**Product**
A small 18-servo humanoid robot for teaching programming, used on a classroom table.

**Who needs it, and why**
- An education authority buys class sets by tender. Pupils aged 10 to 15 write a program and see it walk, kick and wave.
- Robots fall over daily. School technicians repair them for years, so spares count in the tender.

**Goals**
- Walks, turns, stands on one foot, squats, kicks and waves on a level table.
- A hand pushes a 10 g ball.
- Takes programs by radio from the schools' tablets and laptops.
- Two lights as eyes, for the first lesson.

**Targets and constraints**
- Stands upright, arms hanging, in a tray pocket 260 mm high, 150 mm wide and 100 mm deep.
- At most 550 g, so that a pupil can catch it and a fall stays harmless.
- On-board battery, 7.4 V nominal; 30 minutes of movement per charge.
- Full charge within 8 hours from the schools' charging cabinets: USB-C plugs, 5 V, 0.5 A each.
- A fall on its back must not work the main switch.
- A technician can change any joint's drive with small hand tools, without soldering.
- Dry indoor use.

**Volume and cost**
- 300 a year.
- A cheap product: price decides most of the tender.

**Maker**
- A small 3D-printing shop that assembles by hand.
- There is no money for moulds, and circuit boards come in from outside.

## Design

**1. What standing on one foot asks**

I plan for 495 g, or 4.86 N. Three cases set the drives:
- **A foot lifts or lands.** The weight is still midway between the hips, 22 mm from the standing hip's roll axis: 4.86 × 0.022 = 0.107 N m. The legs lean 10° by then, which puts it 22 − 78 × sin 10° = 8.5 mm inside the ankle's roll axis.
- **Standing on one foot.** The leg straightens from 78 to 82 mm between its roll axes. It leans out 5° and the torso a further 22°, which brings the weight over the foot. The hip is then 82 × sin 5° = 7.1 mm outside the ankle, and the weight up to 3 mm inside it: at most 4.86 × 0.0101 = 0.049 N m at the hip.
- **Deep squat on both feet.** With the shins at 55° the knee is 30 × sin 55° = 24.6 mm ahead of the ankle: 2.43 × 0.0246 = 0.060 N m.

**2. One micro servo for all eighteen joints**

Standard-size servos weigh about 40 g, and eighteen of them about 700 g. A metal-geared micro servo weighs 12.2 g with its horn, so the set weighs 220 g. It stalls at 0.18 N m, and I count a third of that, 0.06 N m, as steady. Gears, output bush and position control are inside the bought case. One type also means one spare.

| Axis | Range | Needed, N m |
|---|---|---|
| Hip yaw | 15° in, 45° out | friction and inertia; to be tested |
| Hip roll | 15° in, 35° out | up to 0.049 held, 0.107 in passing |
| Hip pitch | 90° forward, 30° back | under 0.02 standing, 0.043 with the free leg held straight forward |
| Knee | 0 to 110° | up to 0.049 held on one leg, 0.066 in passing, 0.060 in a squat |
| Ankle pitch | 55° each way | 0.024 |
| Ankle roll | 30° in, 19° out | 4.86 × 0.003 = 0.015 held, 4.86 × 0.0085 = 0.041 in passing |
| Shoulder pitch, roll | 90° each way; 0 to 120° | under 0.058 |
| Elbow | 75° each way | under 0.018 |

The one-leg figures assume that the controller keeps the weight 5 mm ahead of the ankle's pitch axis and within 3 mm of its roll axis. The shin then leans 30°, so the knee is 30 × sin 30° − 5 = 10 mm ahead of the weight: 4.86 × 0.010 = 0.049. On both feet, where the legs share the weight, the shins lean 38°, so as a foot lifts or lands the other knee passes 4.86 × (0.0185 − 0.005) = 0.066. The free leg counts as about 80 g, 55 mm out: 0.08 × 9.81 × 0.055 = 0.043. The arm figures put an arm of about 44 g and the ball at the hand's tip: 0.054 × 9.81 × 0.1095 = 0.058.

Hip roll and knee set the stance on one foot. With the leg leaning out 8° and the shin at 38° they would hold 0.068 and 0.066 N m, over the steady rating; at 5° and 30° both stay within 0.055 even at 550 g.

The torso leans further for it. I estimate that the standing hip carries 390 g, centred 25 mm inside it and 30 mm above it while the torso is upright. At 5 + 22 = 27° that centre is 25 × cos 27° − 30 × sin 27° = 8.7 mm inside the hip, or 1.6 mm inside the ankle. The standing leg's own 105 g lie about 7 mm outside the ankle, so the whole comes within 1 mm of its roll axis, and stays within about 2 mm as the free leg swings. Hip roll's 35° leaves 13° to spare.

**3. Short legs, with crossed servos at hip and ankle**

Roll and pitch axes that meet in one point would need rods, extra gears or a bulkier block. I stack the two servos with their shafts crossed, 14 mm apart. That leaves 1.4 mm of wall between their pockets and costs 14 mm of height at each end of the leg.

Thigh and shin are 29 and 30 mm. If I spent the whole 260 mm of height on the legs, each would gain nearly 14 mm and the squat would ask about 0.087 N m, well over the steady rating.

The hips are 44 mm apart because the two yaw servos lie end to end, with 1.1 mm between their tabs. The torso is 66 mm wide to cover them.

**4. Links that are shell and bracket at once**

Bent metal brackets under covers would add pieces and a trade that the shop lacks. Each link is instead one print, with a servo pocket, a fork, or both. Servo heads stay in view, and the tab screws are free once the fork is off.

Only hip yaw and shoulder pitch hang on the servo's shaft. At the other 14 joints a fork with 34 mm between its arms spans the servo. One arm takes the horn, the other a 3 mm steel pin glued opposite the shaft.
- **Roll joints and elbow:** an M2 × 6 screw clamps arm, horn and shaft. The pin snaps 1.2 mm into a blind hole.
- **Hip pitch, knee, ankle pitch:** horn and pin both snap 0.8 mm behind square catches, and the closed fork keeps the horn on its spline. The 0.107 N m roll moment becomes 0.107 / 0.036 = 3 N at horn and pin.

A screw at each end of every pitch joint would also hold, but adds twelve screws.

**5. Leads that reach the back without a splice**

Every servo keeps the plug it is sold with, so a change needs no soldering. The leg's leads run inside the blocks and thighs and behind the shins' webs, and the ways pass a 2.44 × 7.62 mm plug. The hip fork's slot is 8.6 × 8.4 mm. I estimate the longest run at 278 mm at the ends of travel, so all servos are ordered with 300 mm leads, once a trial leg has confirmed those 22 mm to spare. The spare length lies folded in the torso.

**6. Battery, boards and switch**

Two 18650 cells would run longer. But they are 65 mm long in a chest 61.8 mm wide inside, and add some 40 g above a hip that is already loaded hard. Two 18350 cells (7.4 V, 1,200 mAh, 54 g) fit in a cradle of two ribs.

Nine servos stall at 9 × 0.8 = 7.2 A, so each side has its own 5 V, 8 A converter. All eighteen take 72 W, or about 10.8 A from the battery at 90 % efficiency. The pack gives 15 A peak.

One 56 × 40 mm board is to carry these, the radio module and eighteen servo outputs. Only its connectors are in the model yet; its layout must show that the rest fits. A small board on the back cover steps 5 V up to charge the pack. The rocker switch is sunk 4.4 mm, and its highest edge stays 0.7 mm under the back's face.

**7. Printing 24 pieces for each robot**

Twenty different shapes would need twenty moulds for 300 robots a year. All are printed in ABS filament instead.
- Forks, thighs, shins and upper arms lie so that their U is in the plane of the layers, because assembly springs the arms apart.
- Cross blocks lie on their inner face, feet on their soles.
- The head lies on its side, which puts the thin ears in the plane of the layers.
- Forearms lie on their front and need no support.

**Bought**
- 18 servos with horns and 300 mm leads
- 14 steel pins 3 × 6
- Battery pack, rocker switch, two 8 mm green LEDs, O-ring, two foam pads
- Two assembled circuit boards
- M2 screws and screws for plastics

**Assembly**
1. Clean the prints and ream the shoulder forks. Centre all servos and glue the pins in.
2. Screw the four torso servos in. Fit neck, head and face.
3. Screw the hip forks on. Build each leg aside from the ankle up, passing the plugs through each link before its own servos go in.
4. Pass five plugs up through each hip fork, then snap and screw the legs on.
5. Add shoulder forks, upper arms and forearms.
6. Fit the control board and its plugs, then the chest with the battery.
7. Plug in battery, switch and charger, and close the back with four screws.

**Service:** the back cover gives access to every plug. Ankle, knee and elbow servos are slow to change, since their plugs pass the links' ducts only with the servos above them taken out.

**Check against the brief**

| Target | Verdict |
|---|---|
| 260 × 150 × 100 mm | Size met: 232.5 high, about 133 wide, 80.5 deep; switched off, the gears' friction must hold it up, which isn't shown, or the tray must |
| 550 g | To be tested: planned at 495 g with sparse infill; solid prints would exceed the limit |
| Walk, turn, stand on one foot, squat, kick, wave | To be tested; on one foot hip roll and knee hold up to 0.049 N m against 0.06 steady, and a deep squat takes all of that, but as a foot lifts or lands the knee passes 1.1 times that rating and hip roll 1.8 times, at 59 % of stall; how long each may last must be worked out from the servos' heating |
| Push a 10 g ball | Strength met: under 0.058 N m against 0.06, with the whole arm counted at the tip. Reach not shown: the hanging hand ends 68 mm above the table, 43 mm in a deep squat; the buyer must give the ball's size |
| Programs by radio | Module planned, not in the model yet; to be tested |
| Two lights | Met: two 8 mm LEDs |
| 7.4 V battery | Met: 2 × 3.7 V |
| 30 minutes | To be tested; allows 1.2 / 0.5 = 2.4 A on average |
| Charge in 8 hours | To be tested; 1.2 Ah at about 0.27 A is 4.4 hours, plus the taper |
| Switch safe in a fall | Met on a flat, hard floor: 0.7 mm under the face; if carpet reaches the rocker in a trial, the switch must sink deeper |
| Drive change by hand tools | No soldering; the force and strain of opening the snaps must be worked out, then tested |
| Dry indoor use | Met; there are no seals |
| Cheap, 300 a year | Not costed: servos, boards and the hours for 300 × 24 = 7,200 prints a year must be, before the tender |
| Daily falls | Not shown: the blow on gears, forks and the feet's lugs, which bend across the layers, must be worked out |

**Trade-offs and open points**
- The hip yaw shaft also carries the 0.107 N m as a tilting load on its bush. Wear is to be tested once the pressure there is worked out; if that is too high, the hip fork needs a bearing.
- There is no brake, so the robot may sag when switched off. No joint position returns to the controller; one degree of play at the ankle moves the torso's centre 120 × sin 1° = 2 mm of the 3 mm allowed, so play must be measured and the stance worked out with it.
- Links can meet in three poses, which the controller must avoid.
- With all servos stalled, the battery gives 10.8 A, and 12.5 A when it is nearly flat at 6.4 V, above its steady 10 A, so a stall must be short. A shunt and a comparator on the control board therefore cut the drives, whatever the pupil's program does, when this current stays above 10 A for half a second; they stay off until the main switch is turned off and on. No robot may go to a school until that has worked with a nearly flat pack and a 7.2 A load in place of each side's servos; a full pack, at 8.4 V, gives only 72 / 0.9 / 8.4 = 9.5 A and would not trip it.
- Servo plugs have no key. The 5 V pin is in the middle, so a reversed plug does no harm.
- The charger's setting resistors must be checked before the first charge.

design.py (build123d, millimetres) builds the pieces and their assembly, and ends with product, the parts list, where each made piece names the folder of its shop programs. Part 1 of 3:

FILE: design.py
import functools
import math

from build123d import *

# The robot faces -x and its right side is +y. Handed pieces are drawn for the right side, upright.

# Micro servo: z along the output from the tabs' underside, the long end at -x
CASE_L, CASE_W, CASE_UP, CASE_DOWN, CASE_END = 22.8, 12.2, 6.5, 15.9, 6.1
TABS_L, TAB_T, TAB_PITCH, TAB_HOLE, TAB_SLIT = 32.3, 2.2, 27.8, 2.2, 1
COLLAR_D, COLLAR_H, GEAR_COVER_D, GEAR_COVER_X, MOTOR_X = 11.6, 4, 5.6, -6.6, -12.3
SPLINE_D, SPLINE_H, SPLINE_TEETH = 4.8, 3, 21  # the usual micro servo spline, with an M2 thread
CASE_RIM, CASE_PANEL, CASE_SEAMS, CASE_SEAM = 1.2, 0.2, (-1.5, -10.2), 0.25  # a sunk panel in the lid, and the seams of lid and floor
LEAD_Z, LEAD_HOLE = 4 - CASE_DOWN, (1.5, 3.9, 1.7)  # where the flat lead leaves the short end
SERVO_VOLTS, STALL_AMPS = 5, 0.8
WIRE, BEND = 1.1, 5  # one wire of the lead, and the radius in which the middle one is laid
LEAD_L = 300  # as ordered with the servo: it reaches the board from the ankle in every pose
CASE_MID = CASE_END - CASE_L / 2
TAB_X = (CASE_MID + TAB_PITCH / 2, CASE_MID - TAB_PITCH / 2)
COLLAR_TOP = CASE_UP + COLLAR_H
HORN_HUB, HORN_ROOT, HORN_TIP, HORN_REACH, HORN_T = 7, 5.4, 3.6, 14.6, 1.5
HORN_HOLES, HORN_HOLE_PITCH, HORN_HOLE = 5, 2, 1
HORN_LOW, HORN_TOP = COLLAR_TOP + 0.5, COLLAR_TOP + SPLINE_H + 1.7
HORN_HOLE_X = [HORN_REACH - HORN_TIP / 2 - k * HORN_HOLE_PITCH for k in range(HORN_HOLES)]
HORN_SCREW, FORK_SCREW, OUTPUT_THREAD = (5, 3.6, 1.1), (6, 4, 1.6), 4.5  # M2: length, head and its height. The longer one passes through a fork as well

# Washer-head screws for plastics
SCREW_D, SCREW_L, SHORT_SCREW_L, LONG_SCREW_L, SCREW_HEAD = 2, 8, 6, 25, 4.6
PILOT, PILOT_DEPTH, SCREW_HOLE, SCREW_WELL, BOSS_D = 1.6, 6.8, 2.4, 5.2, 5.2
LOCK_D, LOCK_SCREW, LOCK_X = 1.4, (3, 2.6, 1.1), HORN_HOLE_X[2]  # holds a shoulder's horn in its web, from behind

# Sleeves that carry a servo, and the forks that span them
PLAY, LEAD_IN, LEAD_TAPER, EDGE = 0.2, 0.4, -35, 1.5
END_PLAY = 0.6  # at each end of a pocket, under the tabs: together they pass the lead, folded against the case
HUB_PLAY, GLUE_GAP = 0.1, 0.1  # a side, but across a glued pin; a horn's arm has none, and wedges in its seat
SLIDE, PRESS = 0.3, 0.03  # across a printed journal, and across a horn's hub in a shoulder's reamed hole
SLEEVE_W, SLEEVE_D, SLEEVE_NEAR, SLEEVE_FAR, SLEEVE_R, SLEEVE_EDGE, SLEEVE_RIM = 15.5, 20.5, 11.5, 21.5, 3.2, 2, 0.6  # near and far: the two ends, from the axis
CHASE_T, CHASE_W, NOOK, NOOK_TOP = 2.7, 9, 9.4, 9  # ways for the leads and their plugs
CHASE_NEAR = CASE_DOWN + PLAY
CHASE_FAR = CHASE_NEAR + CHASE_T
PIVOT_BAR = 5.6  # crosses a pocket's floor and takes the pivot
DOWEL_D, DOWEL_L, DOWEL_OUT, DOWEL_END = 3, 6, 2.4, 0.4  # idle pivot of every fork: an ISO 2338 pin, and the room at its end
THRUST_D = 8.5  # ring round a leg's pitch pivot
ROLL_CATCH, PITCH_CATCH = (0.3, 1.2), (0.8, 0.8)  # how far horn and pin drop into their seats
RAMP_L, RAMP_LEAD = 7.5, 0.8  # where and how much deeper their ramps begin
FORK_GAP, HORN_FACE = 0.5, 13  # a fork's inner faces: off the sleeve's bottom, and over the tabs
IDLE_FACE = SLEEVE_D + FORK_GAP
FORK_W, FORK_T, FORK_R = 16, 6, 3
WEB_LOW, WEB_T = COLLAR_TOP + 0.3, 5.5  # web of hip and shoulder fork, from the tabs
FORK_SEAT = WEB_LOW + WEB_T  # where the head of a screw through a fork bears
WEB_SLOT_X, SHOULDER_SLOT, HIP_SLOT = 10.5, (4, 8), (8.6, 8.4)  # each lets a plug pass the other leads, and go straight on through the torso's port

# Leg
HIP_Y, HIP_DROP, CROSS, THIGH, SHIN, SOLE = 22, 31, 14, 29, 30, 17.5  # from axis to axis, down to the sole
ROLL_X, PITCH_X, PITCH_Y = 3, -6, 9  # tabs of the roll servo, pitch axis, tabs of the pitch servos
DUCT_W = 8.4  # the leads' closed ways through bulkhead, cross block and thigh each pass a plug before the servos go in
WELL_X, WELL_Y = (6.3, 10.1), (-7.4, 1)  # way of the knee's lead, behind its servo
SLOT_X, SLOT_Y = (-4, 4.4), -4.4  # way of the ankle's leads, from the floor of the knee's pocket to this y
LEG_T, THIGH_BRIDGE = 5, 18
CHEEK, SHIN_R, SHIN_FRONT, SHIN_CORNER, SHIN_BOW, SHIN_HORN = 31, 7.5, -13, 7.5, 22, 18  # the horns lie at SHIN_HORN degrees
SHIN_WEB, SHIN_BLEND = ((SHIN_FRONT + 0.3, 4.8), (-4, 2.5)), 3  # x and half height, in front and behind
KNEE_ROOM = 15.2  # the web keeps this far from the knee's axis: the ankle's leads pass over it as the knee bends
SOLE_T, SOLE_MID, SOLE_ROWS = 3.5, 7, [(-41.5, 13.5), (-19, 21.5), (14, 21.5), (37, 9)]  # rows: x, half width
LUG_R, LUG_IN, LUG_OUT, LUG_ROOT, LUG_CROWN = 8, 6, 16.5, 2, 55  # the crown's arc ends at LUG_CROWN degrees

# Arm
SHOULDER_Y, SHOULDER_Z, SHOULDER_OUT, SHOULDER_DROP, UPPER_ARM = 24, 42, 33, 9, 44  # pitch servo's tabs, then roll axis and elbow
SHOULDER_W, SHOULDER_R, SHOULDER_KNEE, SHOULDER_HORN = 14.5, 7.5, 21, 50  # the arms bend down at the knee; the horn lies at SHOULDER_HORN degrees
ARM_X, ELBOW_BRIDGE, ELBOW_T = 3.5, 4, 5.5
HAND_TIP, HAND_PALM, HAND_WRIST, HAND_BULGE, HAND_FINGERS, HAND_W = 56.5, -7, (6.8, -22.5), (8.8, -33), -0.5, 19.5
WRIST_Z, WRIST_BLEND = -18, 6  # the sleeve's sides run into the hand
HAND_WALL, HAND_LEDGE, PLUG_WAY = 1.8, 1, 3.4  # the plug's way through the elbow's bridge

# Torso, from the tabs of the hip yaw servos
TORSO_W, TORSO_LOW, TORSO_TOP, TORSO_R = 66, -6.5, 53, 6.5
WALL = 1.6
RIM_X, SEAM_X, LID_X, BACK_X, BACK_R = -9.5, -3.5, 35.5, 39, 6  # step in the chest, seams of chest and back cover
BULKHEAD_X = 8.3  # back of the wall that holds the four servos
CHEST_X, CHEST_Z, CHEST_BOW, CHEST_BROW, CHEST_CHIN = -35.5, 15, 100, 12, 9  # foremost point, and the radii of the front
CHEST_FLAT, CHEST_FACET, CHEST_STEP = 21, (7.5, 2.5), 0.5  # half the front's width; how far each side is set back and drawn in
SHOULDER_STEP = SHOULDER_Z - SLEEVE_FAR - PLAY  # floor of the notch for a shoulder servo
CHEST_SCREW = (24.5, (CHASE_NEAR + SHOULDER_STEP) / 2)  # between the servos of hip and shoulder
PEG_D, PEG_L, PEG_Z = 3, 1.6, (3.2, 47.2)  # locate the chest
WINDOW_W, WINDOW_Z = 13.4, (17.2, 50)  # way of the battery's and the eyes' leads
LEG_PORT, ARM_PORT = ((8.3, 15), 11), (13, 32)
LID_BOSS_L, LID_PAD, LID_STEP, LIP = 8, 1.5, 1, (1.4, 1.5, 36)
VENTS, VENT_PITCH, VENT, VENT_Z = 7, 4, (1.6, 9), 37
PANEL, SWITCH_AT = 2, (-14, 22)  # the back cover's wall and the switch in it
SWITCH_SUNK, SWITCH_WELL, WELL_WALL = 4.4, (17.4, 13), 1.2  # the rocker lies under the back's face, so that no floor can press it
PACK, PACK_X, PACK_Z, PAD, PAD_AT = (19, 41, 38), -8, 25.2, (12, 7), (14, 20.6)  # two steel-cased 18350 cells, one above the other
CRADLE_Y, CRADLE_T = 11, 2.4  # two ribs that fit round the cells

# Control board: x across the torso, y up
BOARD_W, BOARD_H, BOARD_T, BOARD_R, BOARD_X, BOARD_Z = 56, 40, 1.6, 2, 12.5, 23
BOARD_HOLES = [(s * x, y) for x, y in ((12.7, 16.8), (CHEST_SCREW[0], CHEST_SCREW[1] - BOARD_Z)) for s in (-1, 1)]  # the lower pair's screws go on into the chest
PIN_PITCH, PIN, PIN_L, PIN_TAIL, PIN_HOLE, HEADER_H, PLUG_L = 2.54, 0.64, 6, 3, 1, 2.5, 14  # 2.54 mm servo plugs
HEADER_OUT, LEG_HEADER_Y, ARM_HEADER_Y, LEG_PLUGS, ARM_PLUGS = 23.1, -14.5, 15, 6, 3
PH, PH_POLES, THERMISTOR_POLES = (2, 3.9, 4.5, 6, 8), 4, 2  # JST PH sockets: pitch, length over that of the row, width, height, height when mated
XT_PITCH, XT_L, XT_W, XT_H, XT_MATED, XT_DEEP, XT_WALL, XT_PIN, XT_CUP = 5, 10.2, 5.2, 10.7, 14.7, 6, 0.6, 2, 2.4  # XT30, for the battery
XT_HOLE, XT_TAIL, PH_HOLE, PIN_SUNK = 1.8, 1.5, 0.75, 1  # holes for the sockets' pins, and their tips under the rim
CRIMP, GRIP = 1.4, 0.02
PANEL_SOCKET_AT, EYE_SOCKET_AT, BATTERY_SOCKET_AT, THERMISTOR_SOCKET_AT = (-17, 7.6), (17, 7.6), (0, -10.6), (-4.8, -16.8)
BOARD_SLOT, BOARD_SLOT_R, BOARD_SLOT_AT = (11.6, 6.2), 1, (0, -3.6)  # the battery's plugs pass through it to the side where fingers reach them

# Rocker switch for a 13.5 x 8.5 cut-out
ROCKER_L, ROCKER_W, ROCKER_RIM, ROCKER_CUT_L, ROCKER_CUT_W, ROCKER_DEPTH, ROCKER_TILT = 15, 10.5, 1.5, 13.5, 8.5, 10.5, 11
ROCKER_TAB_W, ROCKER_TAB_L, ROCKER_TABS = 2.8, 6, (0, 5)

# Charger board on two bosses of the back cover, and its upright USB-C receptacle (mouth and tongue to the USB Type-C standard)
CHARGER_W, CHARGER_H, CHARGER_AT, USB_AT = 21, 20, (15, 23), (0, -6.5)
CHARGER_HOLES = [(s * 7.9, USB_AT[1]) for s in (-1, 1)]
CHARGER_WIRES = [(-8.4, 7.6 - PIN_PITCH * k) for k in range(4)]  # thermistor, battery, ground, and the rocker's ground
USB_MOUTH, USB_TONGUE, USB_SHELL, USB_H, USB_DEEP, USB_SUNK = (8.34, 2.56), (6.69, 0.7, 4.45), 0.3, 7.5, 6.2, 0.2
USB_LEGS, USB_LEG, USB_LEG_HOLE, USB_PEGS, USB_PEG_HOLE = (4.8, 4.3), 0.55, 0.7, 7.5, 0.66  # pitch, width and hole of the shell's legs; pitch and hole of the pegs
CHARGER_X = BACK_X - USB_SUNK - USB_H - BOARD_T

# Head, from its middle on the neck's axis
NECK_X, NECK_D, HEAD_Z = 3, 15.5, 76
JOURNAL_D, JOURNAL_L, NECK_BORE, SPIGOT_D, SPIGOT_L, SPIGOT_FLAT = 10, 13, 3, 9, 2.8, 3.7
STOP_R, STOP_H, STOP_ARC, NECK_RANGE = 6.6, 4, 60, 60  # a sector on the journal stops the head each way
KEEP_Z, KEEP_X, KEEP_BOSS = 6.6, 9.4, 8  # a screw in the back of the head runs in a groove of the journal and keeps the head on
RING, RING_Z, RING_GROOVE = (7.5, 1.5), 10.3, (7.7, 2.2)  # O-ring that brakes the head, and its groove's diameter and width
HEAD_W, HEAD_H, HEAD_FACE, HEAD_BACK, HEAD_R, CROWN_R, HEAD_EDGE = 42, 38, -15.5, 11, 6.5, 10, 6
HEAD_ROOM, HEAD_WALL = 26, 1.8
BAND_W, BAND_T, BAND_X = 29, 1.6, -7
EYE_D, EYE_L, EYE_LEGS, EYE_Y, EYE_OUT = 8, 10, 3, 11.5, 2.5
EAR_D, EAR_T, EAR_AT, EAR_TIP, EAR_BLADE = 18.5, 1.5, (1.5, -1), (12, 21), (-2.6, 0.9)
NECK_H = HEAD_Z - HEAD_H / 2 - TORSO_TOP

# Each axis: its range from upright, and the pose on the right and on the left. Positive is outward or forward.
# Outward, the hip rolls until its servo nears the fork's bridge, and the ankle until its servo nears the sole.
# Three poses are for the controller to avoid: one leg turned or rolled in against the other, a toe pointed past 45 under a half-bent knee,
# and a knee bent past 94 over a straight ankle, where the two cross blocks meet.
AXES = {
    "hip yaw": ((-15, 45), 17, -9),
    "hip roll": ((-15, 35), 5, -3.5),
    "hip pitch": ((-30, 90), 34, 29),
    "knee": ((-110, 0), -51, -19),
    "ankle pitch": ((-55, 55), 22.9, -4.5),
    "ankle roll": ((-30, 19), -2.3, 0),
    "shoulder pitch": ((-90, 90), 32.5, -41.5),
    "shoulder roll": ((0, 120), 13.5, 7.5),
    "elbow": ((-75, 75), 0.5, -7),
}
NECK_TURN = 45
SIDES = {-1: "left", 1: "right"}

LOW, HIGH = (Align.CENTER, Align.CENTER, Align.MIN), (Align.CENTER, Align.CENTER, Align.MAX)


def seat(origin, along, output):
    """A place: z is output, and x is along."""
    return Location(Plane(origin=origin, x_dir=along, z_dir=output))


def block(x, y, z, mode=Mode.ADD):
    """A box between two values on each axis."""
    with Locations((sum(x) / 2, sum(y) / 2, sum(z) / 2)):
        Box(abs(x[1] - x[0]), abs(y[1] - y[0]), abs(z[1] - z[0]), mode=mode)


def rods(places, diameter, x0, x1, mode=Mode.ADD):
    """Round bosses or holes along x, at places (y, z)."""
    with Locations(*[Location(((x0 + x1) / 2, y, z), (0, 90, 0)) for y, z in places]):
        Cylinder(diameter / 2, abs(x1 - x0), mode=mode)


def across(width):
    return -width / 2, width / 2


def slant(angle):
    return math.cos(math.radians(angle)), math.sin(math.radians(angle))


def tangent_point(point, centre, radius, side):
    """Where a line from point touches a circle."""
    dx, dy = point[0] - centre[0], point[1] - centre[1]
    turn = math.atan2(dy, dx) + side * math.acos(radius / math.hypot(dx, dy))
    return centre[0] + radius * math.cos(turn), centre[1] + radius * math.sin(turn)


def creases(part, flat=0.7):
    """The edges at which two faces meet at an angle."""
    normals = {}
    for face in part.faces():
        for edge in face.edges():
            normals.setdefault(edge, []).append(face.normal_at(edge @ 0.5))
    return [edge for edge, both in normals.items() if len(both) == 2 and both[0].dot(both[1]) < flat]


def other_hand(part):
    with BuildPart() as mirrored:
        add(part)
        mirror(about=Plane.XZ, mode=Mode.REPLACE)
    return mirrored.part


# Where the servos sit in their links (x: the case's short end); s is 1 on the right and -1 on the left
def yaw_seat(s):
    return seat((0, s * HIP_Y, 0), (0, s, 0), (0, 0, -1))


def shoulder_seat(s):
    return seat((0, s * SHOULDER_Y, SHOULDER_Z), (0, 0, 1), (0, s, 0))


def roll_seat(s):
    return seat((ROLL_X, 0, 0), (0, -s, 0), (1, 0, 0))


def pitch_seat(s):
    return seat((PITCH_X, s * PITCH_Y, -CROSS), (-1, 0, 0), (0, s, 0))


def knee_seat(s):
    return seat((0, s * PITCH_Y, -THIGH), (1, 0, 0), (0, s, 0))


ARM_SEAT = seat((ARM_X, 0, 0), (0, 0, 1), (1, 0, 0))

# Where the horns sit in their forks (x: the horn's arm)
YAW_HORN = seat((0, 0, 0), (-1, 0, 0), (0, 0, -1))
HIP_ROLL_HORN = seat((ROLL_X, 0, -HIP_DROP), (0, 0, 1), (1, 0, 0))
FOOT_HORN = seat((ROLL_X, 0, 0), (0, 0, -1), (1, 0, 0))
ELBOW_HORN = seat((ARM_X, 0, -UPPER_ARM), (0, 0, 1), (1, 0, 0))


def hip_horn(s):
    return seat((0, s * PITCH_Y, 0), (0, 0, -1), (0, s, 0))


def knee_horn(s):
    return seat((0, s * PITCH_Y, 0), (-slant(SHIN_HORN)[1], 0, -slant(SHIN_HORN)[0]), (0, s, 0))


def ankle_horn(s):
    return seat((0, s * PITCH_Y, -SHIN), (-slant(SHIN_HORN)[1], 0, slant(SHIN_HORN)[0]), (0, s, 0))


def swing_horn(s):
    return seat((0, 0, 0), (-1, 0, 0), (0, s, 0))


def lift_horn(s):
    return seat((ARM_X, s * SHOULDER_OUT, -SHOULDER_DROP), (0, -s * slant(SHOULDER_HORN)[0], slant(SHOULDER_HORN)[1]), (1, 0, 0))


# The idle pivot, in the servo's coordinates
DOWEL_SEAT = Pos(0, 0, -SLEEVE_D - DOWEL_OUT)


# Places in torso and head
def rearward(x, y, z):
    return seat((x, y, z), (0, 1, 0), (1, 0, 0))


def eye_seat(s):
    return seat((HEAD_FACE - EYE_OUT, s * EYE_Y, 0), (0, 0, 1), (-1, 0, 0))


def header_at(s, plugs, y):
    return s * (HEADER_OUT - PIN_PITCH * (plugs - 1) / 2), y


def plug_at(s, k, y):
    """The k-th plug of a row, counted from the outside."""
    return s * (HEADER_OUT - PIN_PITCH * k), y


BOARD_SEAT = rearward(BOARD_X, 0, BOARD_Z)
PANEL_SOCKET = BOARD_SEAT * Pos(*PANEL_SOCKET_AT, BOARD_T)
EYE_SOCKET = BOARD_SEAT * Pos(*EYE_SOCKET_AT, BOARD_T)
BATTERY_SOCKET = BOARD_SEAT * Pos(*BATTERY_SOCKET_AT, BOARD_T)
THERMISTOR_SOCKET = BOARD_SEAT * Pos(*THERMISTOR_SOCKET_AT, BOARD_T)
BOARD_SCREWS, CHEST_SCREWS = ([(x, BOARD_Z + y) for x, y in pair] for pair in (BOARD_HOLES[:2], BOARD_HOLES[2:]))
LID_SCREWS = [(s * (TORSO_W / 2 - TORSO_R), z) for s in (-1, 1) for z in (TORSO_LOW + TORSO_R, TORSO_TOP - TORSO_R)]
CHEST_PEGS = [(0, z) for z in PEG_Z]
CHARGER_SEAT = rearward(CHARGER_X, *CHARGER_AT)
CHARGE_PORT, *CHARGER_SCREWS = [(CHARGER_AT[0] + x, CHARGER_AT[1] + y) for x, y in (USB_AT, *CHARGER_HOLES)]


# Bought parts
def spline_section():
    with BuildSketch() as teeth:
        Polygon(*[tuple((SPLINE_D / 2 - 0.25 * (k % 2)) * v for v in slant(180 * k / SPLINE_TEETH)) for k in range(2 * SPLINE_TEETH)], align=None)
    return teeth.sketch


def horn_outline():
    with BuildSketch() as outline:
        tip = HORN_HOLE_X[0]
        Circle(HORN_HUB / 2)
        Polygon((0, -HORN_ROOT / 2), (tip, -HORN_TIP / 2), (tip, HORN_TIP / 2), (0, HORN_ROOT / 2), align=None)
        with Locations((tip, 0)):
            Circle(HORN_TIP / 2)
    return outline.sketch


def make_servo_case():
    with BuildPart() as case:
        block((CASE_END - CASE_L, CASE_END), across(CASE_W), (-CASE_DOWN, CASE_UP))
        fillet(case.edges().filter_by(Axis.Z) + case.edges().group_by(Axis.Z)[-1], 0.8)
        with BuildSketch(*[Plane.XY.offset(z) for z in CASE_SEAMS]):
            with Locations((CASE_MID, 0)):
                Rectangle(TABS_L, TABS_L)
                RectangleRounded(CASE_L - 2 * CASE_SEAM, CASE_W - 2 * CASE_SEAM, 0.8 - CASE_SEAM, mode=Mode.SUBTRACT)
        extrude(amount=CASE_SEAM, mode=Mode.SUBTRACT)
        with BuildSketch(Plane.XY.offset(CASE_UP)):
            with Locations((CASE_MID, 0)):
                Rectangle(CASE_L - 2 * CASE_RIM, CASE_W - 2 * CASE_RIM)
        extrude(amount=-CASE_PANEL, mode=Mode.SUBTRACT)
        with BuildSketch():  # slit mounting tabs
            with Locations((CASE_MID, 0)):
                RectangleRounded(TABS_L, CASE_W, 0.8)
            with Locations(*[(x, 0) for x in TAB_X]):
                Circle(TAB_HOLE / 2, mode=Mode.SUBTRACT)
            with Locations(*[(CASE_MID + k * TABS_L / 2, 0) for k in (-1, 1)]):
                Rectangle(TABS_L - TAB_PITCH, TAB_SLIT, mode=Mode.SUBTRACT)
        extrude(amount=TAB_T)
        with BuildSketch(Plane.XY.offset(CASE_UP - 1)):  # covers of the output gear and the gear pin
            Circle(COLLAR_D / 2)
            with Locations((GEAR_COVER_X, 0)):
                Circle(GEAR_COVER_D / 2)
        extrude(amount=COLLAR_H + 1)
        chamfer(case.edges().group_by(Axis.Z)[-1], 0.4)
        with BuildSketch(Plane.XY.offset(CASE_UP - CASE_PANEL)):  # ring over the motor's pinion
            with Locations((MOTOR_X, 0)):
                Circle(1.2)
                Circle(0.5, mode=Mode.SUBTRACT)
        extrude(amount=-0.3, mode=Mode.SUBTRACT)
        with Locations((0, 0, COLLAR_TOP)):
            Hole(SPLINE_D / 2 + 0.03, COLLAR_H)
        block((CASE_END - LEAD_HOLE[0], CASE_END), across(LEAD_HOLE[1]), [LEAD_Z + z for z in across(LEAD_HOLE[2])], Mode.SUBTRACT)
    return case.part


def make_servo_output():
    with BuildPart() as output:
        with Locations((0, 0, CASE_UP)):
            Cylinder(SPLINE_D / 2, COLLAR_H + 0.2, align=LOW)
        extrude(Pos(0, 0, COLLAR_TOP) * spline_section(), amount=SPLINE_H)
        with Locations((0, 0, COLLAR_TOP + SPLINE_H)):
            Hole(SCREW_D / 2, OUTPUT_THREAD)
    return output.part


def make_horn():
    with BuildPart() as horn:
        with Locations((0, 0, HORN_LOW)):
            Cylinder(HORN_HUB / 2, HORN_TOP - HORN_LOW, align=LOW)
        extrude(Pos(0, 0, HORN_TOP) * horn_outline(), amount=-HORN_T)
        extrude(Pos(0, 0, COLLAR_TOP) * spline_section(), amount=SPLINE_H, mode=Mode.SUBTRACT)
        with Locations((0, 0, HORN_TOP)):
            Hole(TAB_HOLE / 2)
            with Locations(*[(x, 0) for x in HORN_HOLE_X]):
                Hole(HORN_HOLE / 2)
    return horn.part


def pan_screw(length, head, height, dome, point, d=SCREW_D):
    with BuildPart() as screw:
        with BuildSketch(Plane.XZ):
            with BuildLine():
                rim, crown = height / 3, dome / 2 - 0.45 * height
                Polyline((0, height), (0, -length), ((d - point) / 2, -length), (d / 2, point - length), (d / 2, 0), (head / 2, 0), (head / 2, rim), (dome / 2, rim))
                RadiusArc((dome / 2, rim), (crown, height), -0.75 * height)
                Line((crown, height), (0, height))
            make_face()
        revolve(axis=Axis.Z)
        with Locations((0, 0, height)):  # cross recess
            Box(d, d / 4, 1.1 * height, mode=Mode.SUBTRACT)
            Box(d / 4, d, 1.1 * height, mode=Mode.SUBTRACT)
    return screw.part


def washer_screw(length, point=1):
    return pan_screw(length, SCREW_HEAD, 1.6, 3.4, point)


def make_screw():
    return washer_screw(SCREW_L)


def make_board_screw():
    return washer_screw(SHORT_SCREW_L)


def make_neck_screw():
    return washer_screw(SHORT_SCREW_L, 0.3)


def make_chest_screw():
    return washer_screw(LONG_SCREW_L)


def make_horn_screw():
    return pan_screw(*HORN_SCREW, HORN_SCREW[1] - 0.1, 0.3)


def make_fork_screw():
    return pan_screw(*FORK_SCREW, FORK_SCREW[1] - 0.1, 0.3)


def make_lock_screw():
    return pan_screw(*LOCK_SCREW, LOCK_SCREW[1] - 0.1, 0.2, LOCK_D)


def make_pivot_pin():
    with BuildPart() as dowel:
        Cylinder(DOWEL_D / 2, DOWEL_L, align=LOW)
        chamfer(dowel.edges().filter_by(GeomType.CIRCLE), DOWEL_D / 10)
    return dowel.part


def make_eye():  # its tip at z = 0
    with BuildPart() as eye:
        with Locations((0, 0, -EYE_L)):
            Cylinder(EYE_D / 2, EYE_L - EYE_D / 2, align=LOW)
        with Locations((0, 0, -EYE_D / 2)):
            Sphere(EYE_D / 2)
        with Locations((0, 0, -EYE_L - EYE_LEGS)):
            with GridLocations(PIN_PITCH, 0, 2, 1):
                Box(0.5, 0.5, EYE_LEGS, align=LOW)
    return eye.part


def make_neck_ring():
    with BuildPart() as ring:
        Torus(sum(RING) / 2, RING[1] / 2)
    return ring.part


def make_battery():
    with BuildPart() as pack:
        with BuildSketch(Plane.XZ):
            SlotOverall(PACK[2], PACK[0], rotation=90)
        extrude(amount=PACK[1] / 2, both=True)
        fillet(creases(pack.part), 1)
    return pack.part


def make_battery_pad():
    with BuildPart() as pad:
        Box(*PAD, SEAM_X - PACK_X, align=LOW)
    return pad.part


def pins(side, pitch, columns, rows, tip):
    with BuildPart() as metal:
        with Locations((0, 0, -PIN_TAIL)):
            with GridLocations(pitch, pitch, columns, rows):
                Box(side, side, PIN_TAIL + tip, align=LOW)
    return metal.part


def header_pins(plugs):
    return pins(PIN, PIN_PITCH, plugs, 3, HEADER_H + PIN_L)


def header(plugs):
    with BuildPart() as strip:
        Box(plugs * PIN_PITCH, 3 * PIN_PITCH, HEADER_H, align=LOW)
        add(header_pins(plugs), mode=Mode.SUBTRACT)
    return strip.part


def make_leg_header():
    return header(LEG_PLUGS)


def make_leg_header_pins():
    return header_pins(LEG_PLUGS)


def make_arm_header():
    return header(ARM_PLUGS)


def make_arm_header_pins():
    return header_pins(ARM_PLUGS)


def make_servo_plug():
    with BuildPart() as plug:
        Box(PIN_PITCH - 0.1, 3 * PIN_PITCH, PLUG_L, align=LOW)
        chamfer(plug.edges().filter_by(Axis.Z).group_by(Axis.X)[0], 0.6)  # the header has no shroud, but 5 V lies in the middle, so a reversed plug does no harm
        with GridLocations(0, PIN_PITCH, 1, 3):
            Box(PIN - GRIP, PIN - GRIP, PLUG_L, align=LOW, mode=Mode.SUBTRACT)
        with Locations((0, 0, PIN_L)):
            with GridLocations(0, PIN_PITCH, 1, 3):
                Box(CRIMP, CRIMP, PLUG_L, align=LOW, mode=Mode.SUBTRACT)
    return plug.part


def socket_pins(poles):
    return pins(PH[0] / 4, PH[0], poles, 1, PH[3] - PIN_SUNK)


def socket(poles):
    pitch, ends, width, height, _ = PH
    length = (poles - 1) * pitch + ends
    with BuildPart() as shroud:
        Box(length, width, height, align=LOW)
        block(across(length - 1.4), across(width - 1.4), (2, height), Mode.SUBTRACT)
        block(across(pitch), (0, width), (2, height), Mode.SUBTRACT)  # keyway
        add(socket_pins(poles), mode=Mode.SUBTRACT)
    return shroud.part


def socket_plug(poles):
    pitch, ends, width, height, mated = PH
    with BuildPart() as plug:
        block(across((poles - 1) * pitch + ends - 1.4), across(width - 1.4), (2, mated))
        block(across(pitch - 0.2), (0, width / 2), (2, mated))  # key
        with GridLocations(pitch, 0, poles, 1):
            Box(pitch / 4 - GRIP, pitch / 4 - GRIP, height, align=LOW, mode=Mode.SUBTRACT)
        with Locations((0, 0, height - PIN_SUNK)):
            with GridLocations(pitch, 0, poles, 1):
                Box(CRIMP, CRIMP, mated, align=LOW, mode=Mode.SUBTRACT)
    return plug.part


def make_signal_socket():
    return socket(PH_POLES)


def make_signal_socket_pins():
    return socket_pins(PH_POLES)


def make_signal_plug():
    return socket_plug(PH_POLES)


def make_thermistor_socket():
    return socket(THERMISTOR_POLES)


def make_thermistor_socket_pins():
    return socket_pins(THERMISTOR_POLES)


def make_thermistor_plug():
    return socket_plug(THERMISTOR_POLES)


def xt_section(z, inset=0):
    """The outline of an XT30: round at its minus end, which keys it."""
    with BuildSketch(Plane.XY.offset(z)) as outline:
        Rectangle(XT_L - 2 * inset, XT_W - 2 * inset)
        fillet(outline.vertices().group_by(Axis.X)[0], XT_W / 2.5 - inset)
    return outline.sketch


def make_power_socket_pins():
    with BuildPart() as metal:
        with GridLocations(XT_PITCH, 0, 2, 1):
            Cylinder(XT_PIN / 2, XT_H - PIN_SUNK, align=LOW)
            Cylinder(XT_TAIL / 2, PIN_TAIL, align=HIGH)
    return metal.part


def make_power_socket():
    with BuildPart() as shroud:
        extrude(xt_section(0), amount=XT_H)
        extrude(xt_section(XT_H, XT_WALL), amount=-XT_DEEP, mode=Mode.SUBTRACT)
        add(make_power_socket_pins(), mode=Mode.SUBTRACT)
    return shroud.part


def make_power_plug():
    with BuildPart() as plug:
        extrude(xt_section(XT_H), amount=XT_MATED - XT_H)
        extrude(xt_section(XT_H, XT_WALL + GRIP), amount=-XT_DEEP)
        with Locations((0, 0, XT_MATED)):
            with GridLocations(XT_PITCH, 0, 2, 1):
                CounterBoreHole((XT_PIN - GRIP) / 2, XT_CUP / 2, XT_MATED - XT_H + PIN_SUNK)
    return plug.part


def make_switch_housing():
    with BuildPart() as housing:
        Box(ROCKER_L, ROCKER_W, ROCKER_RIM, align=LOW)
        fillet(housing.edges().filter_by(Axis.Z), 1)
        chamfer(housing.faces().sort_by(Axis.Z)[-1].edges(), 0.5)
        block(across(ROCKER_CUT_L - 0.3), across(ROCKER_CUT_W - 0.3), (-ROCKER_DEPTH, 0))
        with BuildSketch(Plane.XZ):  # snap wedges at both ends
            end = ROCKER_CUT_L / 2 - 0.2
            Polygon((end, -0.8), (end + 0.75, -PANEL - 0.4), (end, -ROCKER_DEPTH * 0.65), align=None)
            mirror(about=Plane.YZ)
        extrude(amount=ROCKER_CUT_W * 0.22, both=True)
        block(across(ROCKER_CUT_L - 2.3), across(ROCKER_CUT_W - 1.7), (-4, ROCKER_RIM), Mode.SUBTRACT)  # well for the rocker
        with Locations(Location((0, 0, ROCKER_RIM / 2), (90, 0, 0))):
            Cylinder(0.65, ROCKER_CUT_W - 0.8, mode=Mode.SUBTRACT)
        with Locations(*[(x, 0, -ROCKER_DEPTH - ROCKER_TAB_L) for x in ROCKER_TABS]):
            Box(0.8, ROCKER_TAB_W, ROCKER_TAB_L, align=LOW)
    return housing.part


def make_switch_rocker():
    r, slope, top = ROCKER_CUT_L / 2 - 1.3, math.tan(math.radians(ROCKER_TILT)), ROCKER_RIM / 2 + 0.3
    with BuildPart() as rocker:
        with BuildSketch(Plane.XZ.shift_origin((0, 0, ROCKER_RIM / 2)).rotated((0, -ROCKER_TILT, 0))):
            Circle(r)
            Polygon((0, top), (-r, top + r * slope), (-r, -2), (r, -2), (r, top + r * slope), align=None, mode=Mode.INTERSECT)
        extrude(amount=ROCKER_CUT_W / 2 - 1, both=True)
        with Locations(Location((0, 0, ROCKER_RIM / 2), (90, 0, 0))):
            Cylinder(0.6, ROCKER_CUT_W - 0.9)
    return rocker.part


def usb_section(z, more=0):
    with BuildSketch(Plane.XY.offset(z)) as outline:
        SlotOverall(USB_MOUTH[0] + 2 * more, USB_MOUTH[1] + 2 * more)
    return outline.sketch


def make_charge_socket():
    with BuildPart() as shell:
        extrude(usb_section(0, USB_SHELL), amount=USB_H)
        for s in SIDES:  # two feet, each with two legs through the board
            block(across(USB_LEGS[0] + USB_LEG), (0, s * (USB_LEGS[1] + USB_SHELL) / 2), (0, USB_SHELL))
        with GridLocations(*USB_LEGS, 2, 2):
            Box(USB_LEG, USB_SHELL, BOARD_T, align=HIGH)
        extrude(usb_section(0), amount=USB_H, mode=Mode.SUBTRACT)
    return shell.part


def make_charge_contacts():
    with BuildPart() as tongue:
        extrude(usb_section(0), amount=USB_H - USB_DEEP)
        with Locations((0, 0, USB_H - USB_DEEP)):
            Box(*USB_TONGUE, align=LOW)
        chamfer(tongue.edges().group_by(Axis.Z)[-1], PLAY)
        with GridLocations(USB_PEGS, 0, 2, 1):
            Cylinder((USB_PEG_HOLE - PLAY) / 2, BOARD_T / 2, align=HIGH)
    return tongue.part


# Features that all joints share, in the servo's coordinates
@functools.cache
def sleeve():
    with BuildPart() as body:
        block((-SLEEVE_FAR, SLEEVE_NEAR), across(SLEEVE_W), (-SLEEVE_D, 0))
        fillet(body.edges().filter_by(Axis.Z), SLEEVE_R)
        fillet(body.edges().group_by(Axis.Z)[0], SLEEVE_EDGE)
        fillet(body.edges().group_by(Axis.Z)[-1], SLEEVE_RIM)
    return body.part


@functools.cache
def servo_pocket(depth=CHASE_FAR):
    """The room of a servo, with a lead-in, pilots for its tab screws and a nook for its lead."""
    with BuildPart() as pocket:
        with BuildSketch(Plane.XY.offset(-LEAD_IN), mode=Mode.PRIVATE) as mouth:
            with Locations((CASE_MID, 0)):
                Rectangle(CASE_L + 2 * END_PLAY, CASE_W + 2 * PLAY)
        extrude(mouth.sketch, amount=LEAD_IN - depth)
        extrude(mouth.sketch, amount=LEAD_IN, taper=LEAD_TAPER)
        with Locations(*[(x, 0, -PILOT_DEPTH) for x in TAB_X]):
            Cylinder(PILOT / 2, PILOT_DEPTH, align=LOW)
        block((CASE_END, NOOK), across(CHASE_W), (-depth, -NOOK_TOP))
        block(across(PIVOT_BAR), across(SLEEVE_W), (-SLEEVE_D, -CHASE_NEAR), Mode.SUBTRACT)
    return pocket.part


@functools.cache
def pivot_pocket():
    """A servo's room, and the blind hole in which its pivot pin is glued."""
    with BuildPart() as pocket:
        add(servo_pocket())
        with Locations((0, 0, -SLEEVE_D)):
            Cylinder((DOWEL_D + GLUE_GAP) / 2, DOWEL_L - DOWEL_OUT + GLUE_GAP, align=LOW)
            Cone(DOWEL_D / 2 + PLAY, DOWEL_D / 2 - PLAY, LEAD_IN, align=LOW)
    return pocket.part


def ramp(width, face, end, catch):
    """The way of a horn or pin from an arm's tip. It begins deeper than the seat and rises to a catch, behind which the arm springs back"""
    crest, mouth = end - math.copysign(catch, end), end + math.copysign(RAMP_LEAD, end)
    with BuildPart() as way:
        with BuildSketch(Plane.XZ):
            Polygon((0, face), (0, crest), (-width / 2, crest), (-RAMP_L, mouth), (-FORK_W, mouth), (-FORK_W, face), align=None)
        extrude(amount=width / 2, both=True)
    return way.part


def horn_seat(catch):
    with BuildPart() as cut:
        face = HORN_FACE - SHIN_BLEND
        extrude(Pos(0, 0, face) * horn_outline(), amount=HORN_TOP - face)
        with Locations((0, 0, face)):
            Cylinder(HORN_HUB / 2 + HUB_PLAY, HORN_TOP - face, align=LOW)
        add(ramp(HORN_HUB + 2 * PLAY, HORN_FACE - LEAD_IN, HORN_TOP, catch))
    return cut.part


def snap_seats(horn_catch, pin_catch):
    """Blind seats in the two arms of a fork, into which horn and pin snap behind square catches."""
    with BuildPart() as seats:
        add(horn_seat(horn_catch))
        with Locations((0, 0, -SLEEVE_D)):
            Cylinder((DOWEL_D + PLAY) / 2, DOWEL_OUT + DOWEL_END, align=HIGH)
        add(ramp(DOWEL_D + 2 * PLAY, -SLEEVE_D, -SLEEVE_D - DOWEL_OUT, pin_catch))
    return seats.part


@functools.cache
def roll_seats():
    """A fork whose front is smooth: a screw from behind clamps arm and horn to the spline."""
    with BuildPart() as seats:
        add(snap_seats(*ROLL_CATCH))
        with Locations((0, 0, HORN_TOP)):
            Cylinder(SCREW_HOLE / 2, FORK_T, align=LOW)
        with Locations((0, 0, FORK_SEAT)):
            Cylinder(FORK_SCREW[1] / 2 + PLAY, FORK_T, align=LOW)
    return seats.part


@functools.cache
def pitch_seats():
    """A fork that is smooth on both sides: the horn has a full catch, and the fork keeps it on its spline."""
    return snap_seats(*PITCH_CATCH)


@functools.cache
def thrust_ring():
    """On a pitch fork's inner arm, where the sleeve bears."""
    with BuildPart() as ring:
        with Locations((0, 0, -IDLE_FACE)):
            Cone(THRUST_D / 2 + FORK_GAP, THRUST_D / 2, FORK_GAP - PLAY, align=LOW)
    return ring.part


def web_seat(face, floor, slot):
    """A horn's seat from one face of a fork's web to its floor, and the slot for the leads."""
    way = math.copysign(1, face - floor)
    with BuildPart() as cut:
        extrude(Pos(0, 0, floor) * horn_outline(), amount=face - floor)
        extrude(Pos(0, 0, face - way * LEAD_IN) * horn_outline(), amount=2 * LEAD_IN, dir=(0, 0, way), taper=LEAD_TAPER)
        with Locations((-WEB_SLOT_X, 0, COLLAR_TOP)):
            Box(*slot, WEB_T + FORK_R, align=LOW)
    return cut.part


def u_section(tabs, thick, back, web, reach):
    """A fork seen along its width: arms on both sides of a servo whose tabs lie at tabs, and a web from back to back + web."""
    with BuildSketch() as u:
        way = math.copysign(1, web)
        middle, span = tabs + (HORN_FACE - IDLE_FACE) / 2, HORN_FACE + IDLE_FACE
        with Locations((middle, back + way * reach / 2)):
            Rectangle(span + 2 * thick, reach)
        fillet(u.vertices().sort_by_distance((middle, back))[:2], FORK_R + min(thick, abs(web)) - 1)
        with Locations((middle, back + web + way * reach)):
            RectangleRounded(span, 2 * reach, FORK_R, mode=Mode.SUBTRACT)
    return u.sketch


# Legs
def make_hip_fork():
    with BuildPart() as fork:
        extrude(Plane.XZ * u_section(ROLL_X, FORK_T, -WEB_LOW, -WEB_T, HIP_DROP), amount=FORK_W / 2, both=True)
        with BuildSketch(Plane.YZ):
            SlotCenterToCenter(2 * HIP_DROP, FORK_W, rotation=90)
        extrude(amount=HIP_DROP, both=True, mode=Mode.INTERSECT)
        fillet(creases(fork.part), EDGE)
        add(YAW_HORN * web_seat(WEB_LOW, HORN_TOP, HIP_SLOT), mode=Mode.SUBTRACT)  # the body's weight presses the horn into its seat, and the screw clamps both
        Hole(SCREW_HOLE / 2)
        add(HIP_ROLL_HORN * roll_seats(), mode=Mode.SUBTRACT)
    return fork.part


@functools.cache
def make_cross_block_a():
    """Two crossed sleeves: the right hip and, upside down, the left ankle."""
    with BuildPart() as cross:
        add(roll_seat(1) * sleeve())
        add(pitch_seat(1) * sleeve())
        with BuildSketch(Plane.XY.offset(-SLEEVE_R)) as waist:  # the front and the inner face each run plain over both sleeves
            with Locations((ROLL_X - SLEEVE_D, PITCH_Y - SLEEVE_D)):
                Rectangle(SLEEVE_D - SLEEVE_RIM, SLEEVE_D - SLEEVE_RIM, align=Align.MIN)
            fillet(waist.vertices().group_by(Axis.X)[0].sort_by(Axis.Y)[0], SLEEVE_EDGE)
        extrude(amount=2 * SLEEVE_R - CROSS)
        add(roll_seat(1) * pivot_pocket(), mode=Mode.SUBTRACT)
        add(pitch_seat(1) * pivot_pocket(), mode=Mode.SUBTRACT)
        x, y, bar = ROLL_X - CHASE_FAR, PITCH_Y - CHASE_FAR, PIVOT_BAR / 2
        through = -CROSS - SLEEVE_W, SLEEVE_W  # the leads' duct runs straight along the floors of both pockets, ahead of the pitch pivot and inside the roll pivot
        block((x, PITCH_X - bar), (y, -bar), through, Mode.SUBTRACT)
        block((x + CHASE_T, PITCH_X - bar), (y, y + DUCT_W), through, Mode.SUBTRACT)
    return cross.part


def make_cross_block_b():
    return other_hand(make_cross_block_a())


@functools.cache
def make_right_thigh():
    with BuildPart() as thigh:
        bridge = THIGH - SLEEVE_W / 2 + 0.05
        extrude(Plane.YZ * u_section(PITCH_Y, LEG_T, -bridge, bridge - THIGH_BRIDGE, THIGH + 2), amount=SLEEVE_W / 2, both=True)
        with BuildSketch(Plane.XZ):
            with Locations((0, -THIGH / 2)):
                SlotCenterToCenter(THIGH, SLEEVE_W, rotation=90)
        extrude(amount=THIGH, both=True, mode=Mode.INTERSECT)
        fillet(creases(thigh.part), EDGE)
        add(knee_seat(1) * sleeve())
        block(across(SLEEVE_W - LEAD_IN), (PITCH_Y - SLEEVE_D + SLEEVE_EDGE, PITCH_Y - 1), (-bridge - 1, EDGE - bridge))  # the bridge runs into the sleeve
        add(knee_seat(1) * pivot_pocket(), mode=Mode.SUBTRACT)
        block(WELL_X, WELL_Y, (-THIGH - SLEEVE_W, 0), Mode.SUBTRACT)
        with BuildPart(mode=Mode.SUBTRACT):  # the ankle's leads rise under the knee's servo, round the boss of its pivot, and through the bridge
            block(SLOT_X, (PITCH_Y - CHASE_FAR, SLOT_Y), (-THIGH - SLEEVE_W, -THIGH_BRIDGE / 2))
            with Locations(knee_seat(1) * Pos(0, 0, -CHASE_NEAR)):
                Cylinder(PIVOT_BAR / 2 + PLAY, CHASE_T, align=HIGH, mode=Mode.SUBTRACT)
        add(hip_horn(1) * thrust_ring())
        add(hip_horn(1) * pitch_seats(), mode=Mode.SUBTRACT)
    return thigh.part


def make_left_thigh():
    return other_hand(make_right_thigh())


def between_cheeks():
    """What is cut from the shin to leave two cheeks and the web."""
    with BuildPart() as gap:
        with BuildSketch(Plane.XZ.offset(IDLE_FACE - PITCH_Y)) as side:
            with Locations((0, -SHIN / 2)):
                Rectangle(2 * SHIN, 2 * SHIN)
                Polygon(*[(x, -half) for x, half in SHIN_WEB], *SHIN_WEB[::-1], align=None, mode=Mode.SUBTRACT)
            Circle(KNEE_ROOM)
            corners = side.face().inner_wires()[0].vertices().group_by(Axis.X)
            fillet(corners[-1] + corners[0], 1.2)
        extrude(amount=-IDLE_FACE - HORN_FACE)
        fillet([e for f in gap.faces().filter_by(Axis.Y) for e in f.inner_wires()[0].edges()], SHIN_BLEND)
    return gap.part


@functools.cache
def make_right_shin():
    with BuildPart() as shin:
        with BuildSketch(Plane.XZ.offset(IDLE_FACE + LEG_T - PITCH_Y)) as cheek:
            upper, lower = (SHIN_FRONT, -SHIN_CORNER), (SHIN_FRONT, SHIN_CORNER - CHEEK)
            top, bottom = tangent_point(upper, (0, 0), SHIN_R, -1), tangent_point(lower, (0, -CHEEK), SHIN_R, 1)
            bow = math.hypot(SHIN_BOW, CHEEK / 2)
            x, z = SHIN_BOW * SHIN_R / bow, CHEEK / 2 * SHIN_R / bow
            with BuildLine():
                Polyline(top, upper, lower, bottom)
                ThreePointArc(top, (0, SHIN_R), (x, -z))
                ThreePointArc((x, -z), (SHIN_BOW - bow + SHIN_R, -CHEEK / 2), (x, z - CHEEK))
                ThreePointArc((x, z - CHEEK), (0, -CHEEK - SHIN_R), bottom)
            make_face()
            fillet(cheek.vertices().group_by(Axis.X)[0], 2)
        extrude(amount=-IDLE_FACE - HORN_FACE - 2 * LEG_T)
        fillet(creases(shin.part), 1.2)
        add(between_cheeks(), mode=Mode.SUBTRACT)
        for place in (knee_horn(1), ankle_horn(1)):
            add(place * thrust_ring())
            add(place * pitch_seats(), mode=Mode.SUBTRACT)
    return shin.part


def make_left_shin():
    return other_hand(make_right_shin())

@functools.cache
def make_right_foot():
    with BuildPart() as foot:
        top = SOLE_T - SOLE
        with BuildSketch(Plane.YZ, mode=Mode.PRIVATE) as lug:
            inner, outer = (-LUG_IN, top - 1), (LUG_OUT, top - 1)
            flank, crown = tangent_point(inner, (0, 0), LUG_R, -1), tuple(LUG_R * v for v in slant(LUG_CROWN))
            with BuildLine():
                Polyline(outer, inner, flank)
                ThreePointArc(flank, (0, LUG_R), crown)
                TangentArc(crown, outer, tangent=slant(LUG_CROWN - 90))
            make_face()
        for face in (ROLL_X - IDLE_FACE - FORK_T, ROLL_X + HORN_FACE):
            extrude(Pos(face, 0, 0) * lug.sketch, amount=FORK_T, dir=(1, 0, 0))
        fillet([e for e in creases(foot.part) if e.center().Z > top], EDGE)
        with BuildSketch(Plane.XY.offset(-SOLE)) as plate:
            Polygon(*[(x, SOLE_MID - half) for x, half in SOLE_ROWS], *[(x, SOLE_MID + half) for x, half in SOLE_ROWS[::-1]], align=None)
            fillet(plate.vertices(), 3)
        extrude(amount=SOLE_T)
        fillet([e for w in foot.faces().filter_by(Plane.XY).sort_by(Axis.Z)[-1].inner_wires() for e in w.edges()], LUG_ROOT)
        fillet(foot.faces().filter_by(Plane.XY).sort_by(Axis.Z)[-1].outer_wire().edges(), 0.8)
        chamfer(foot.edges().group_by(Axis.Z)[0], LEAD_IN)
        add(FOOT_HORN * roll_seats(), mode=Mode.SUBTRACT)
    return foot.part


def make_left_foot():
    return other_hand(make_right_foot())


# Arms
@functools.cache
def make_right_shoulder_fork():
    with BuildPart() as fork:
        extrude(u_section(ARM_X, FORK_T, WEB_LOW, WEB_T, SHOULDER_OUT), amount=SHOULDER_OUT, both=True)
        with BuildSketch(Plane.YZ) as side:
            axis, upper, lower = (SHOULDER_OUT, -SHOULDER_DROP), (SHOULDER_KNEE, SHOULDER_W / 2), (SHOULDER_KNEE - 2, -SHOULDER_W / 2)
            ends = tangent_point(upper, axis, SHOULDER_R, -1), tangent_point(lower, axis, SHOULDER_R, 1)
            with BuildLine():
                Polyline(ends[0], upper, (0, upper[1]), (0, lower[1]), lower, ends[1])
                ThreePointArc(ends[0], (SHOULDER_OUT + SHOULDER_R, -SHOULDER_DROP), ends[1])
            make_face()
            fillet([side.vertices().sort_by_distance(corner)[0] for corner in (upper, lower)], 4)
        extrude(amount=SHOULDER_OUT, both=True, mode=Mode.INTERSECT)
        fillet(creases(fork.part), EDGE)
        add(swing_horn(1) * web_seat(FORK_SEAT, HORN_TOP - HORN_T, SHOULDER_SLOT), mode=Mode.SUBTRACT)
        with Locations(Plane.XZ.offset(-WEB_LOW)):
            Hole((HORN_HUB - PRESS) / 2, WEB_T)
            with Locations((-LOCK_X, 0)):
                CounterBoreHole((LOCK_D + PLAY) / 2, LOCK_SCREW[1] / 2 + PLAY, HORN_TOP - LOCK_SCREW[0] - WEB_LOW, WEB_T)
        add(lift_horn(1) * roll_seats(), mode=Mode.SUBTRACT)
    return fork.part


def make_left_shoulder_fork():
    return other_hand(make_right_shoulder_fork())


def lead_window():
    """Where the leads leave the end of an arm's sleeve, over flared edges."""
    with BuildPart() as window:
        with BuildSketch(Plane.XY.offset(SLEEVE_NEAR - 2 * LEAD_IN), mode=Mode.PRIVATE) as way:
            with Locations((ARM_X - (CHASE_FAR + NOOK_TOP) / 2, 0)):
                Rectangle(CHASE_FAR - NOOK_TOP, CHASE_W)
        extrude(way.sketch, amount=CASE_END - SLEEVE_NEAR)
        extrude(way.sketch, amount=2 * LEAD_IN, taper=LEAD_TAPER)
    return window.part


def make_upper_arm():
    with BuildPart() as arm:
        extrude(Plane.XZ * u_section(ARM_X, ELBOW_T, -SLEEVE_FAR - PLAY, -ELBOW_BRIDGE, UPPER_ARM), amount=SLEEVE_W / 2, both=True)
        with BuildSketch(Plane.YZ):
            SlotCenterToCenter(2 * UPPER_ARM, SLEEVE_W, rotation=90)
        extrude(amount=UPPER_ARM, both=True, mode=Mode.INTERSECT)
        fillet(creases(arm.part), EDGE)
        add(ARM_SEAT * sleeve())
        extrude((ARM_SEAT * sleeve()).intersect(Plane.XY).faces()[0], amount=SLEEVE_FAR + ELBOW_BRIDGE / 2, dir=(0, 0, -1))  # the sleeve runs into the bridge
        add(ARM_SEAT * pivot_pocket(), mode=Mode.SUBTRACT)
        add(lead_window(), mode=Mode.SUBTRACT)
        block((ARM_X - CHASE_FAR, ARM_X - CHASE_NEAR), (PIVOT_BAR / 2, CASE_W / 2 + PLAY), (-PIVOT_BAR / 2, SLEEVE_NEAR - SLEEVE_R), Mode.SUBTRACT)  # the elbow's lead is laid here before the servo goes in
        with BuildSketch(Plane.XY.offset(2 * LEAD_IN - SLEEVE_FAR - PLAY - ELBOW_BRIDGE), mode=Mode.PRIVATE) as way:
            with Locations((ARM_X - CHASE_FAR + PLUG_WAY / 2, 0)):
                Rectangle(PLUG_WAY, CHASE_W)
        extrude(way.sketch, amount=SLEEVE_FAR / 2, mode=Mode.SUBTRACT)
        extrude(way.sketch, amount=FORK_R, dir=(0, 0, -1), taper=LEAD_TAPER, mode=Mode.SUBTRACT)
        add(ELBOW_HORN * roll_seats(), mode=Mode.SUBTRACT)
    return arm.part


def hand_section(x, inset=0):
    with BuildSketch(Plane.YZ.offset(x)) as hand:
        side = SLEEVE_W / 2
        wrist = [(HAND_PALM, HAND_WRIST[1]), (-side, WRIST_Z), (side, WRIST_Z), HAND_WRIST]
        with BuildLine():
            Polyline((HAND_FINGERS, -HAND_TIP), (HAND_PALM, -HAND_TIP), *wrist[:2], (-side, 0), (side, 0), *wrist[2:])
            ThreePointArc(HAND_WRIST, HAND_BULGE, (HAND_FINGERS, -HAND_TIP))
        make_face()
        fillet(hand.vertices().group_by(Axis.Y)[0], 3)
        fillet([hand.vertices().sort_by_distance(corner)[0] for corner in wrist], WRIST_BLEND)
        if inset:
            offset(amount=-inset)
    return hand.sketch


@functools.cache
def make_right_forearm():
    with BuildPart() as arm:
        front = ARM_X - SLEEVE_D
        extrude(hand_section(front), amount=HAND_W, dir=(1, 0, 0))
        fillet([e for e in creases(arm.part) if e.bounding_box().size.X < 1 and e.center().Z < -1], SLEEVE_EDGE)
        add(ARM_SEAT * sleeve())
        add(ARM_SEAT * pivot_pocket(), mode=Mode.SUBTRACT)
        add(lead_window(), mode=Mode.SUBTRACT)
        with BuildPart(mode=Mode.SUBTRACT) as hollow:  # the hand's hollow, whose roof is bridged without support between two sloping ledges
            extrude(hand_section(front + HAND_WALL, HAND_WALL), amount=HAND_W - 2 * HAND_WALL, dir=(1, 0, 0))
            chamfer(hollow.faces().sort_by(Axis.X)[-1].edges(), HAND_LEDGE)
            split(bisect_by=Plane.XY.offset(-SLEEVE_FAR), keep=Keep.BOTTOM)
    return arm.part


def make_left_forearm():
    return other_hand(make_right_forearm())


# Torso
def torso_section(x, inset=0):
    with BuildSketch(Plane.YZ.offset(x)) as section:
        with Locations((0, (TORSO_LOW + TORSO_TOP) / 2)):
            RectangleRounded(TORSO_W - 2 * inset, TORSO_TOP - TORSO_LOW - 2 * inset, TORSO_R - inset)
    return section.sketch


@functools.cache
def trunk():
    """Frame and back cover as one solid."""
    with BuildPart() as body:
        extrude(torso_section(SEAM_X), amount=BACK_X - SEAM_X)
        fillet(body.faces().sort_by(Axis.X)[-1].edges(), BACK_R)
    return body.part


def servo_notches():
    """Steps in the underside and in both sides, where the heads of the torso's servos stand."""
    block(across(CASE_W + 2 * PLAY), across(2 * TORSO_W), (TORSO_LOW - 1, 0), Mode.SUBTRACT)
    for s in SIDES:
        block(across(CASE_W + 2 * PLAY), (s * SHOULDER_Y, s * TORSO_W), (SHOULDER_STEP, TORSO_TOP + 1), Mode.SUBTRACT)


def make_frame():
    with BuildPart() as frame:
        add(trunk())
        extrude(torso_section(BULKHEAD_X, WALL), amount=BACK_X, mode=Mode.SUBTRACT)
        for y, z in LID_SCREWS:  # corner bosses, which grow out of the walls at a slope
            out = Vector(0, math.copysign(1, y), math.copysign(1, z - BOARD_Z))
            with BuildSketch(Plane.YZ.offset(LID_X - LID_BOSS_L), mode=Mode.PRIVATE) as boss:
                with Locations((y + out.Y * BOSS_D / 2, z + out.Z * BOSS_D / 2)):
                    RectangleRounded(2 * BOSS_D, 2 * BOSS_D, BOSS_D / 2)
            extrude(boss.sketch, amount=LID_BOSS_L)
            extrude(boss.sketch, amount=1.8 * LID_BOSS_L, dir=out - Vector(1.4, 0, 0))
        add(trunk(), mode=Mode.INTERSECT)
        split(bisect_by=Plane.YZ.offset(LID_X), keep=Keep.BOTTOM)
        rods(LID_SCREWS, PILOT, LID_X - PILOT_DEPTH - 0.5, LID_X, Mode.SUBTRACT)
        rods(BOARD_SCREWS + CHEST_SCREWS, BOSS_D, BULKHEAD_X, BOARD_X)
        rods(BOARD_SCREWS, PILOT, BOARD_X - SHORT_SCREW_L + 1, BOARD_X, Mode.SUBTRACT)
        servo_notches()
        for s in SIDES:
            for place in (yaw_seat(s), shoulder_seat(s)):
                add(place * servo_pocket(CHASE_NEAR), mode=Mode.SUBTRACT)
            block((SEAM_X, BULKHEAD_X), (s * (HIP_Y + CASE_END), s * (HIP_Y + NOOK - PLAY)), (CHASE_NEAR - DUCT_W, CHASE_NEAR), Mode.SUBTRACT)
            block((SEAM_X, BULKHEAD_X), (s * (SHOULDER_Y - CHASE_NEAR), s * (SHOULDER_Y - CHASE_NEAR + DUCT_W)), (SHOULDER_Z + CASE_END, SHOULDER_Z + NOOK - PLAY), Mode.SUBTRACT)
            block(LEG_PORT[0], [s * HIP_Y + y for y in across(LEG_PORT[1])], (TORSO_LOW, 0), Mode.SUBTRACT)
            block((0, ARM_PORT[0]), (s * (SHOULDER_Y + 2.5), s * TORSO_W), (ARM_PORT[1], TORSO_TOP), Mode.SUBTRACT)
        block((SEAM_X + TAB_T, BULKHEAD_X), across(WINDOW_W), WINDOW_Z, Mode.SUBTRACT)
        block((SEAM_X, BULKHEAD_X), across(WINDOW_W), (WINDOW_Z[0], PEG_Z[1] - BOSS_D), Mode.SUBTRACT)
        rods(CHEST_SCREWS, SCREW_HOLE, SEAM_X, BOARD_X, Mode.SUBTRACT)
        with BuildSketch(Plane.YZ.offset(SEAM_X)):  # a hole and a slot for the chest's pegs; the slot opens into the window
            with Locations(CHEST_PEGS[0]):
                Circle(PEG_D / 2 + PLAY)
            with Locations(CHEST_PEGS[1]):
                SlotCenterToCenter(1, PEG_D + 2 * PLAY, rotation=90)
        extrude(amount=TAB_T, mode=Mode.SUBTRACT)
        extrude(Pos(NECK_X, 0, TORSO_TOP) * spigot_section(GLUE_GAP), amount=WINDOW_Z[1] - TORSO_TOP - 1.5, mode=Mode.SUBTRACT)
        extrude(Pos(NECK_X, 0, TORSO_TOP - LEAD_IN) * spigot_section(GLUE_GAP), amount=2 * LEAD_IN, taper=LEAD_TAPER, mode=Mode.SUBTRACT)
    return frame.part


def chest_section(y, back, down):
    """The chest from the side at y, with its front set back and its top and bottom drawn in."""
    with BuildSketch(Plane.XZ.offset(-y)) as side:
        low, top = TORSO_LOW + down, TORSO_TOP - down
        front = lambda z: CHEST_X + back + CHEST_BOW - math.sqrt(CHEST_BOW ** 2 - (z - CHEST_Z) ** 2)
        with BuildLine():
            Polyline((front(low), low), (SEAM_X + 1, low), (SEAM_X + 1, top), (front(top), top))
            ThreePointArc((front(top), top), (front(CHEST_Z), CHEST_Z), (front(low), low))
        make_face()
        fillet(side.vertices().sort_by_distance((CHEST_X, top))[0], CHEST_BROW - down)
        fillet(side.vertices().sort_by_distance((CHEST_X, low))[0], CHEST_CHIN - down)
    return side.sketch
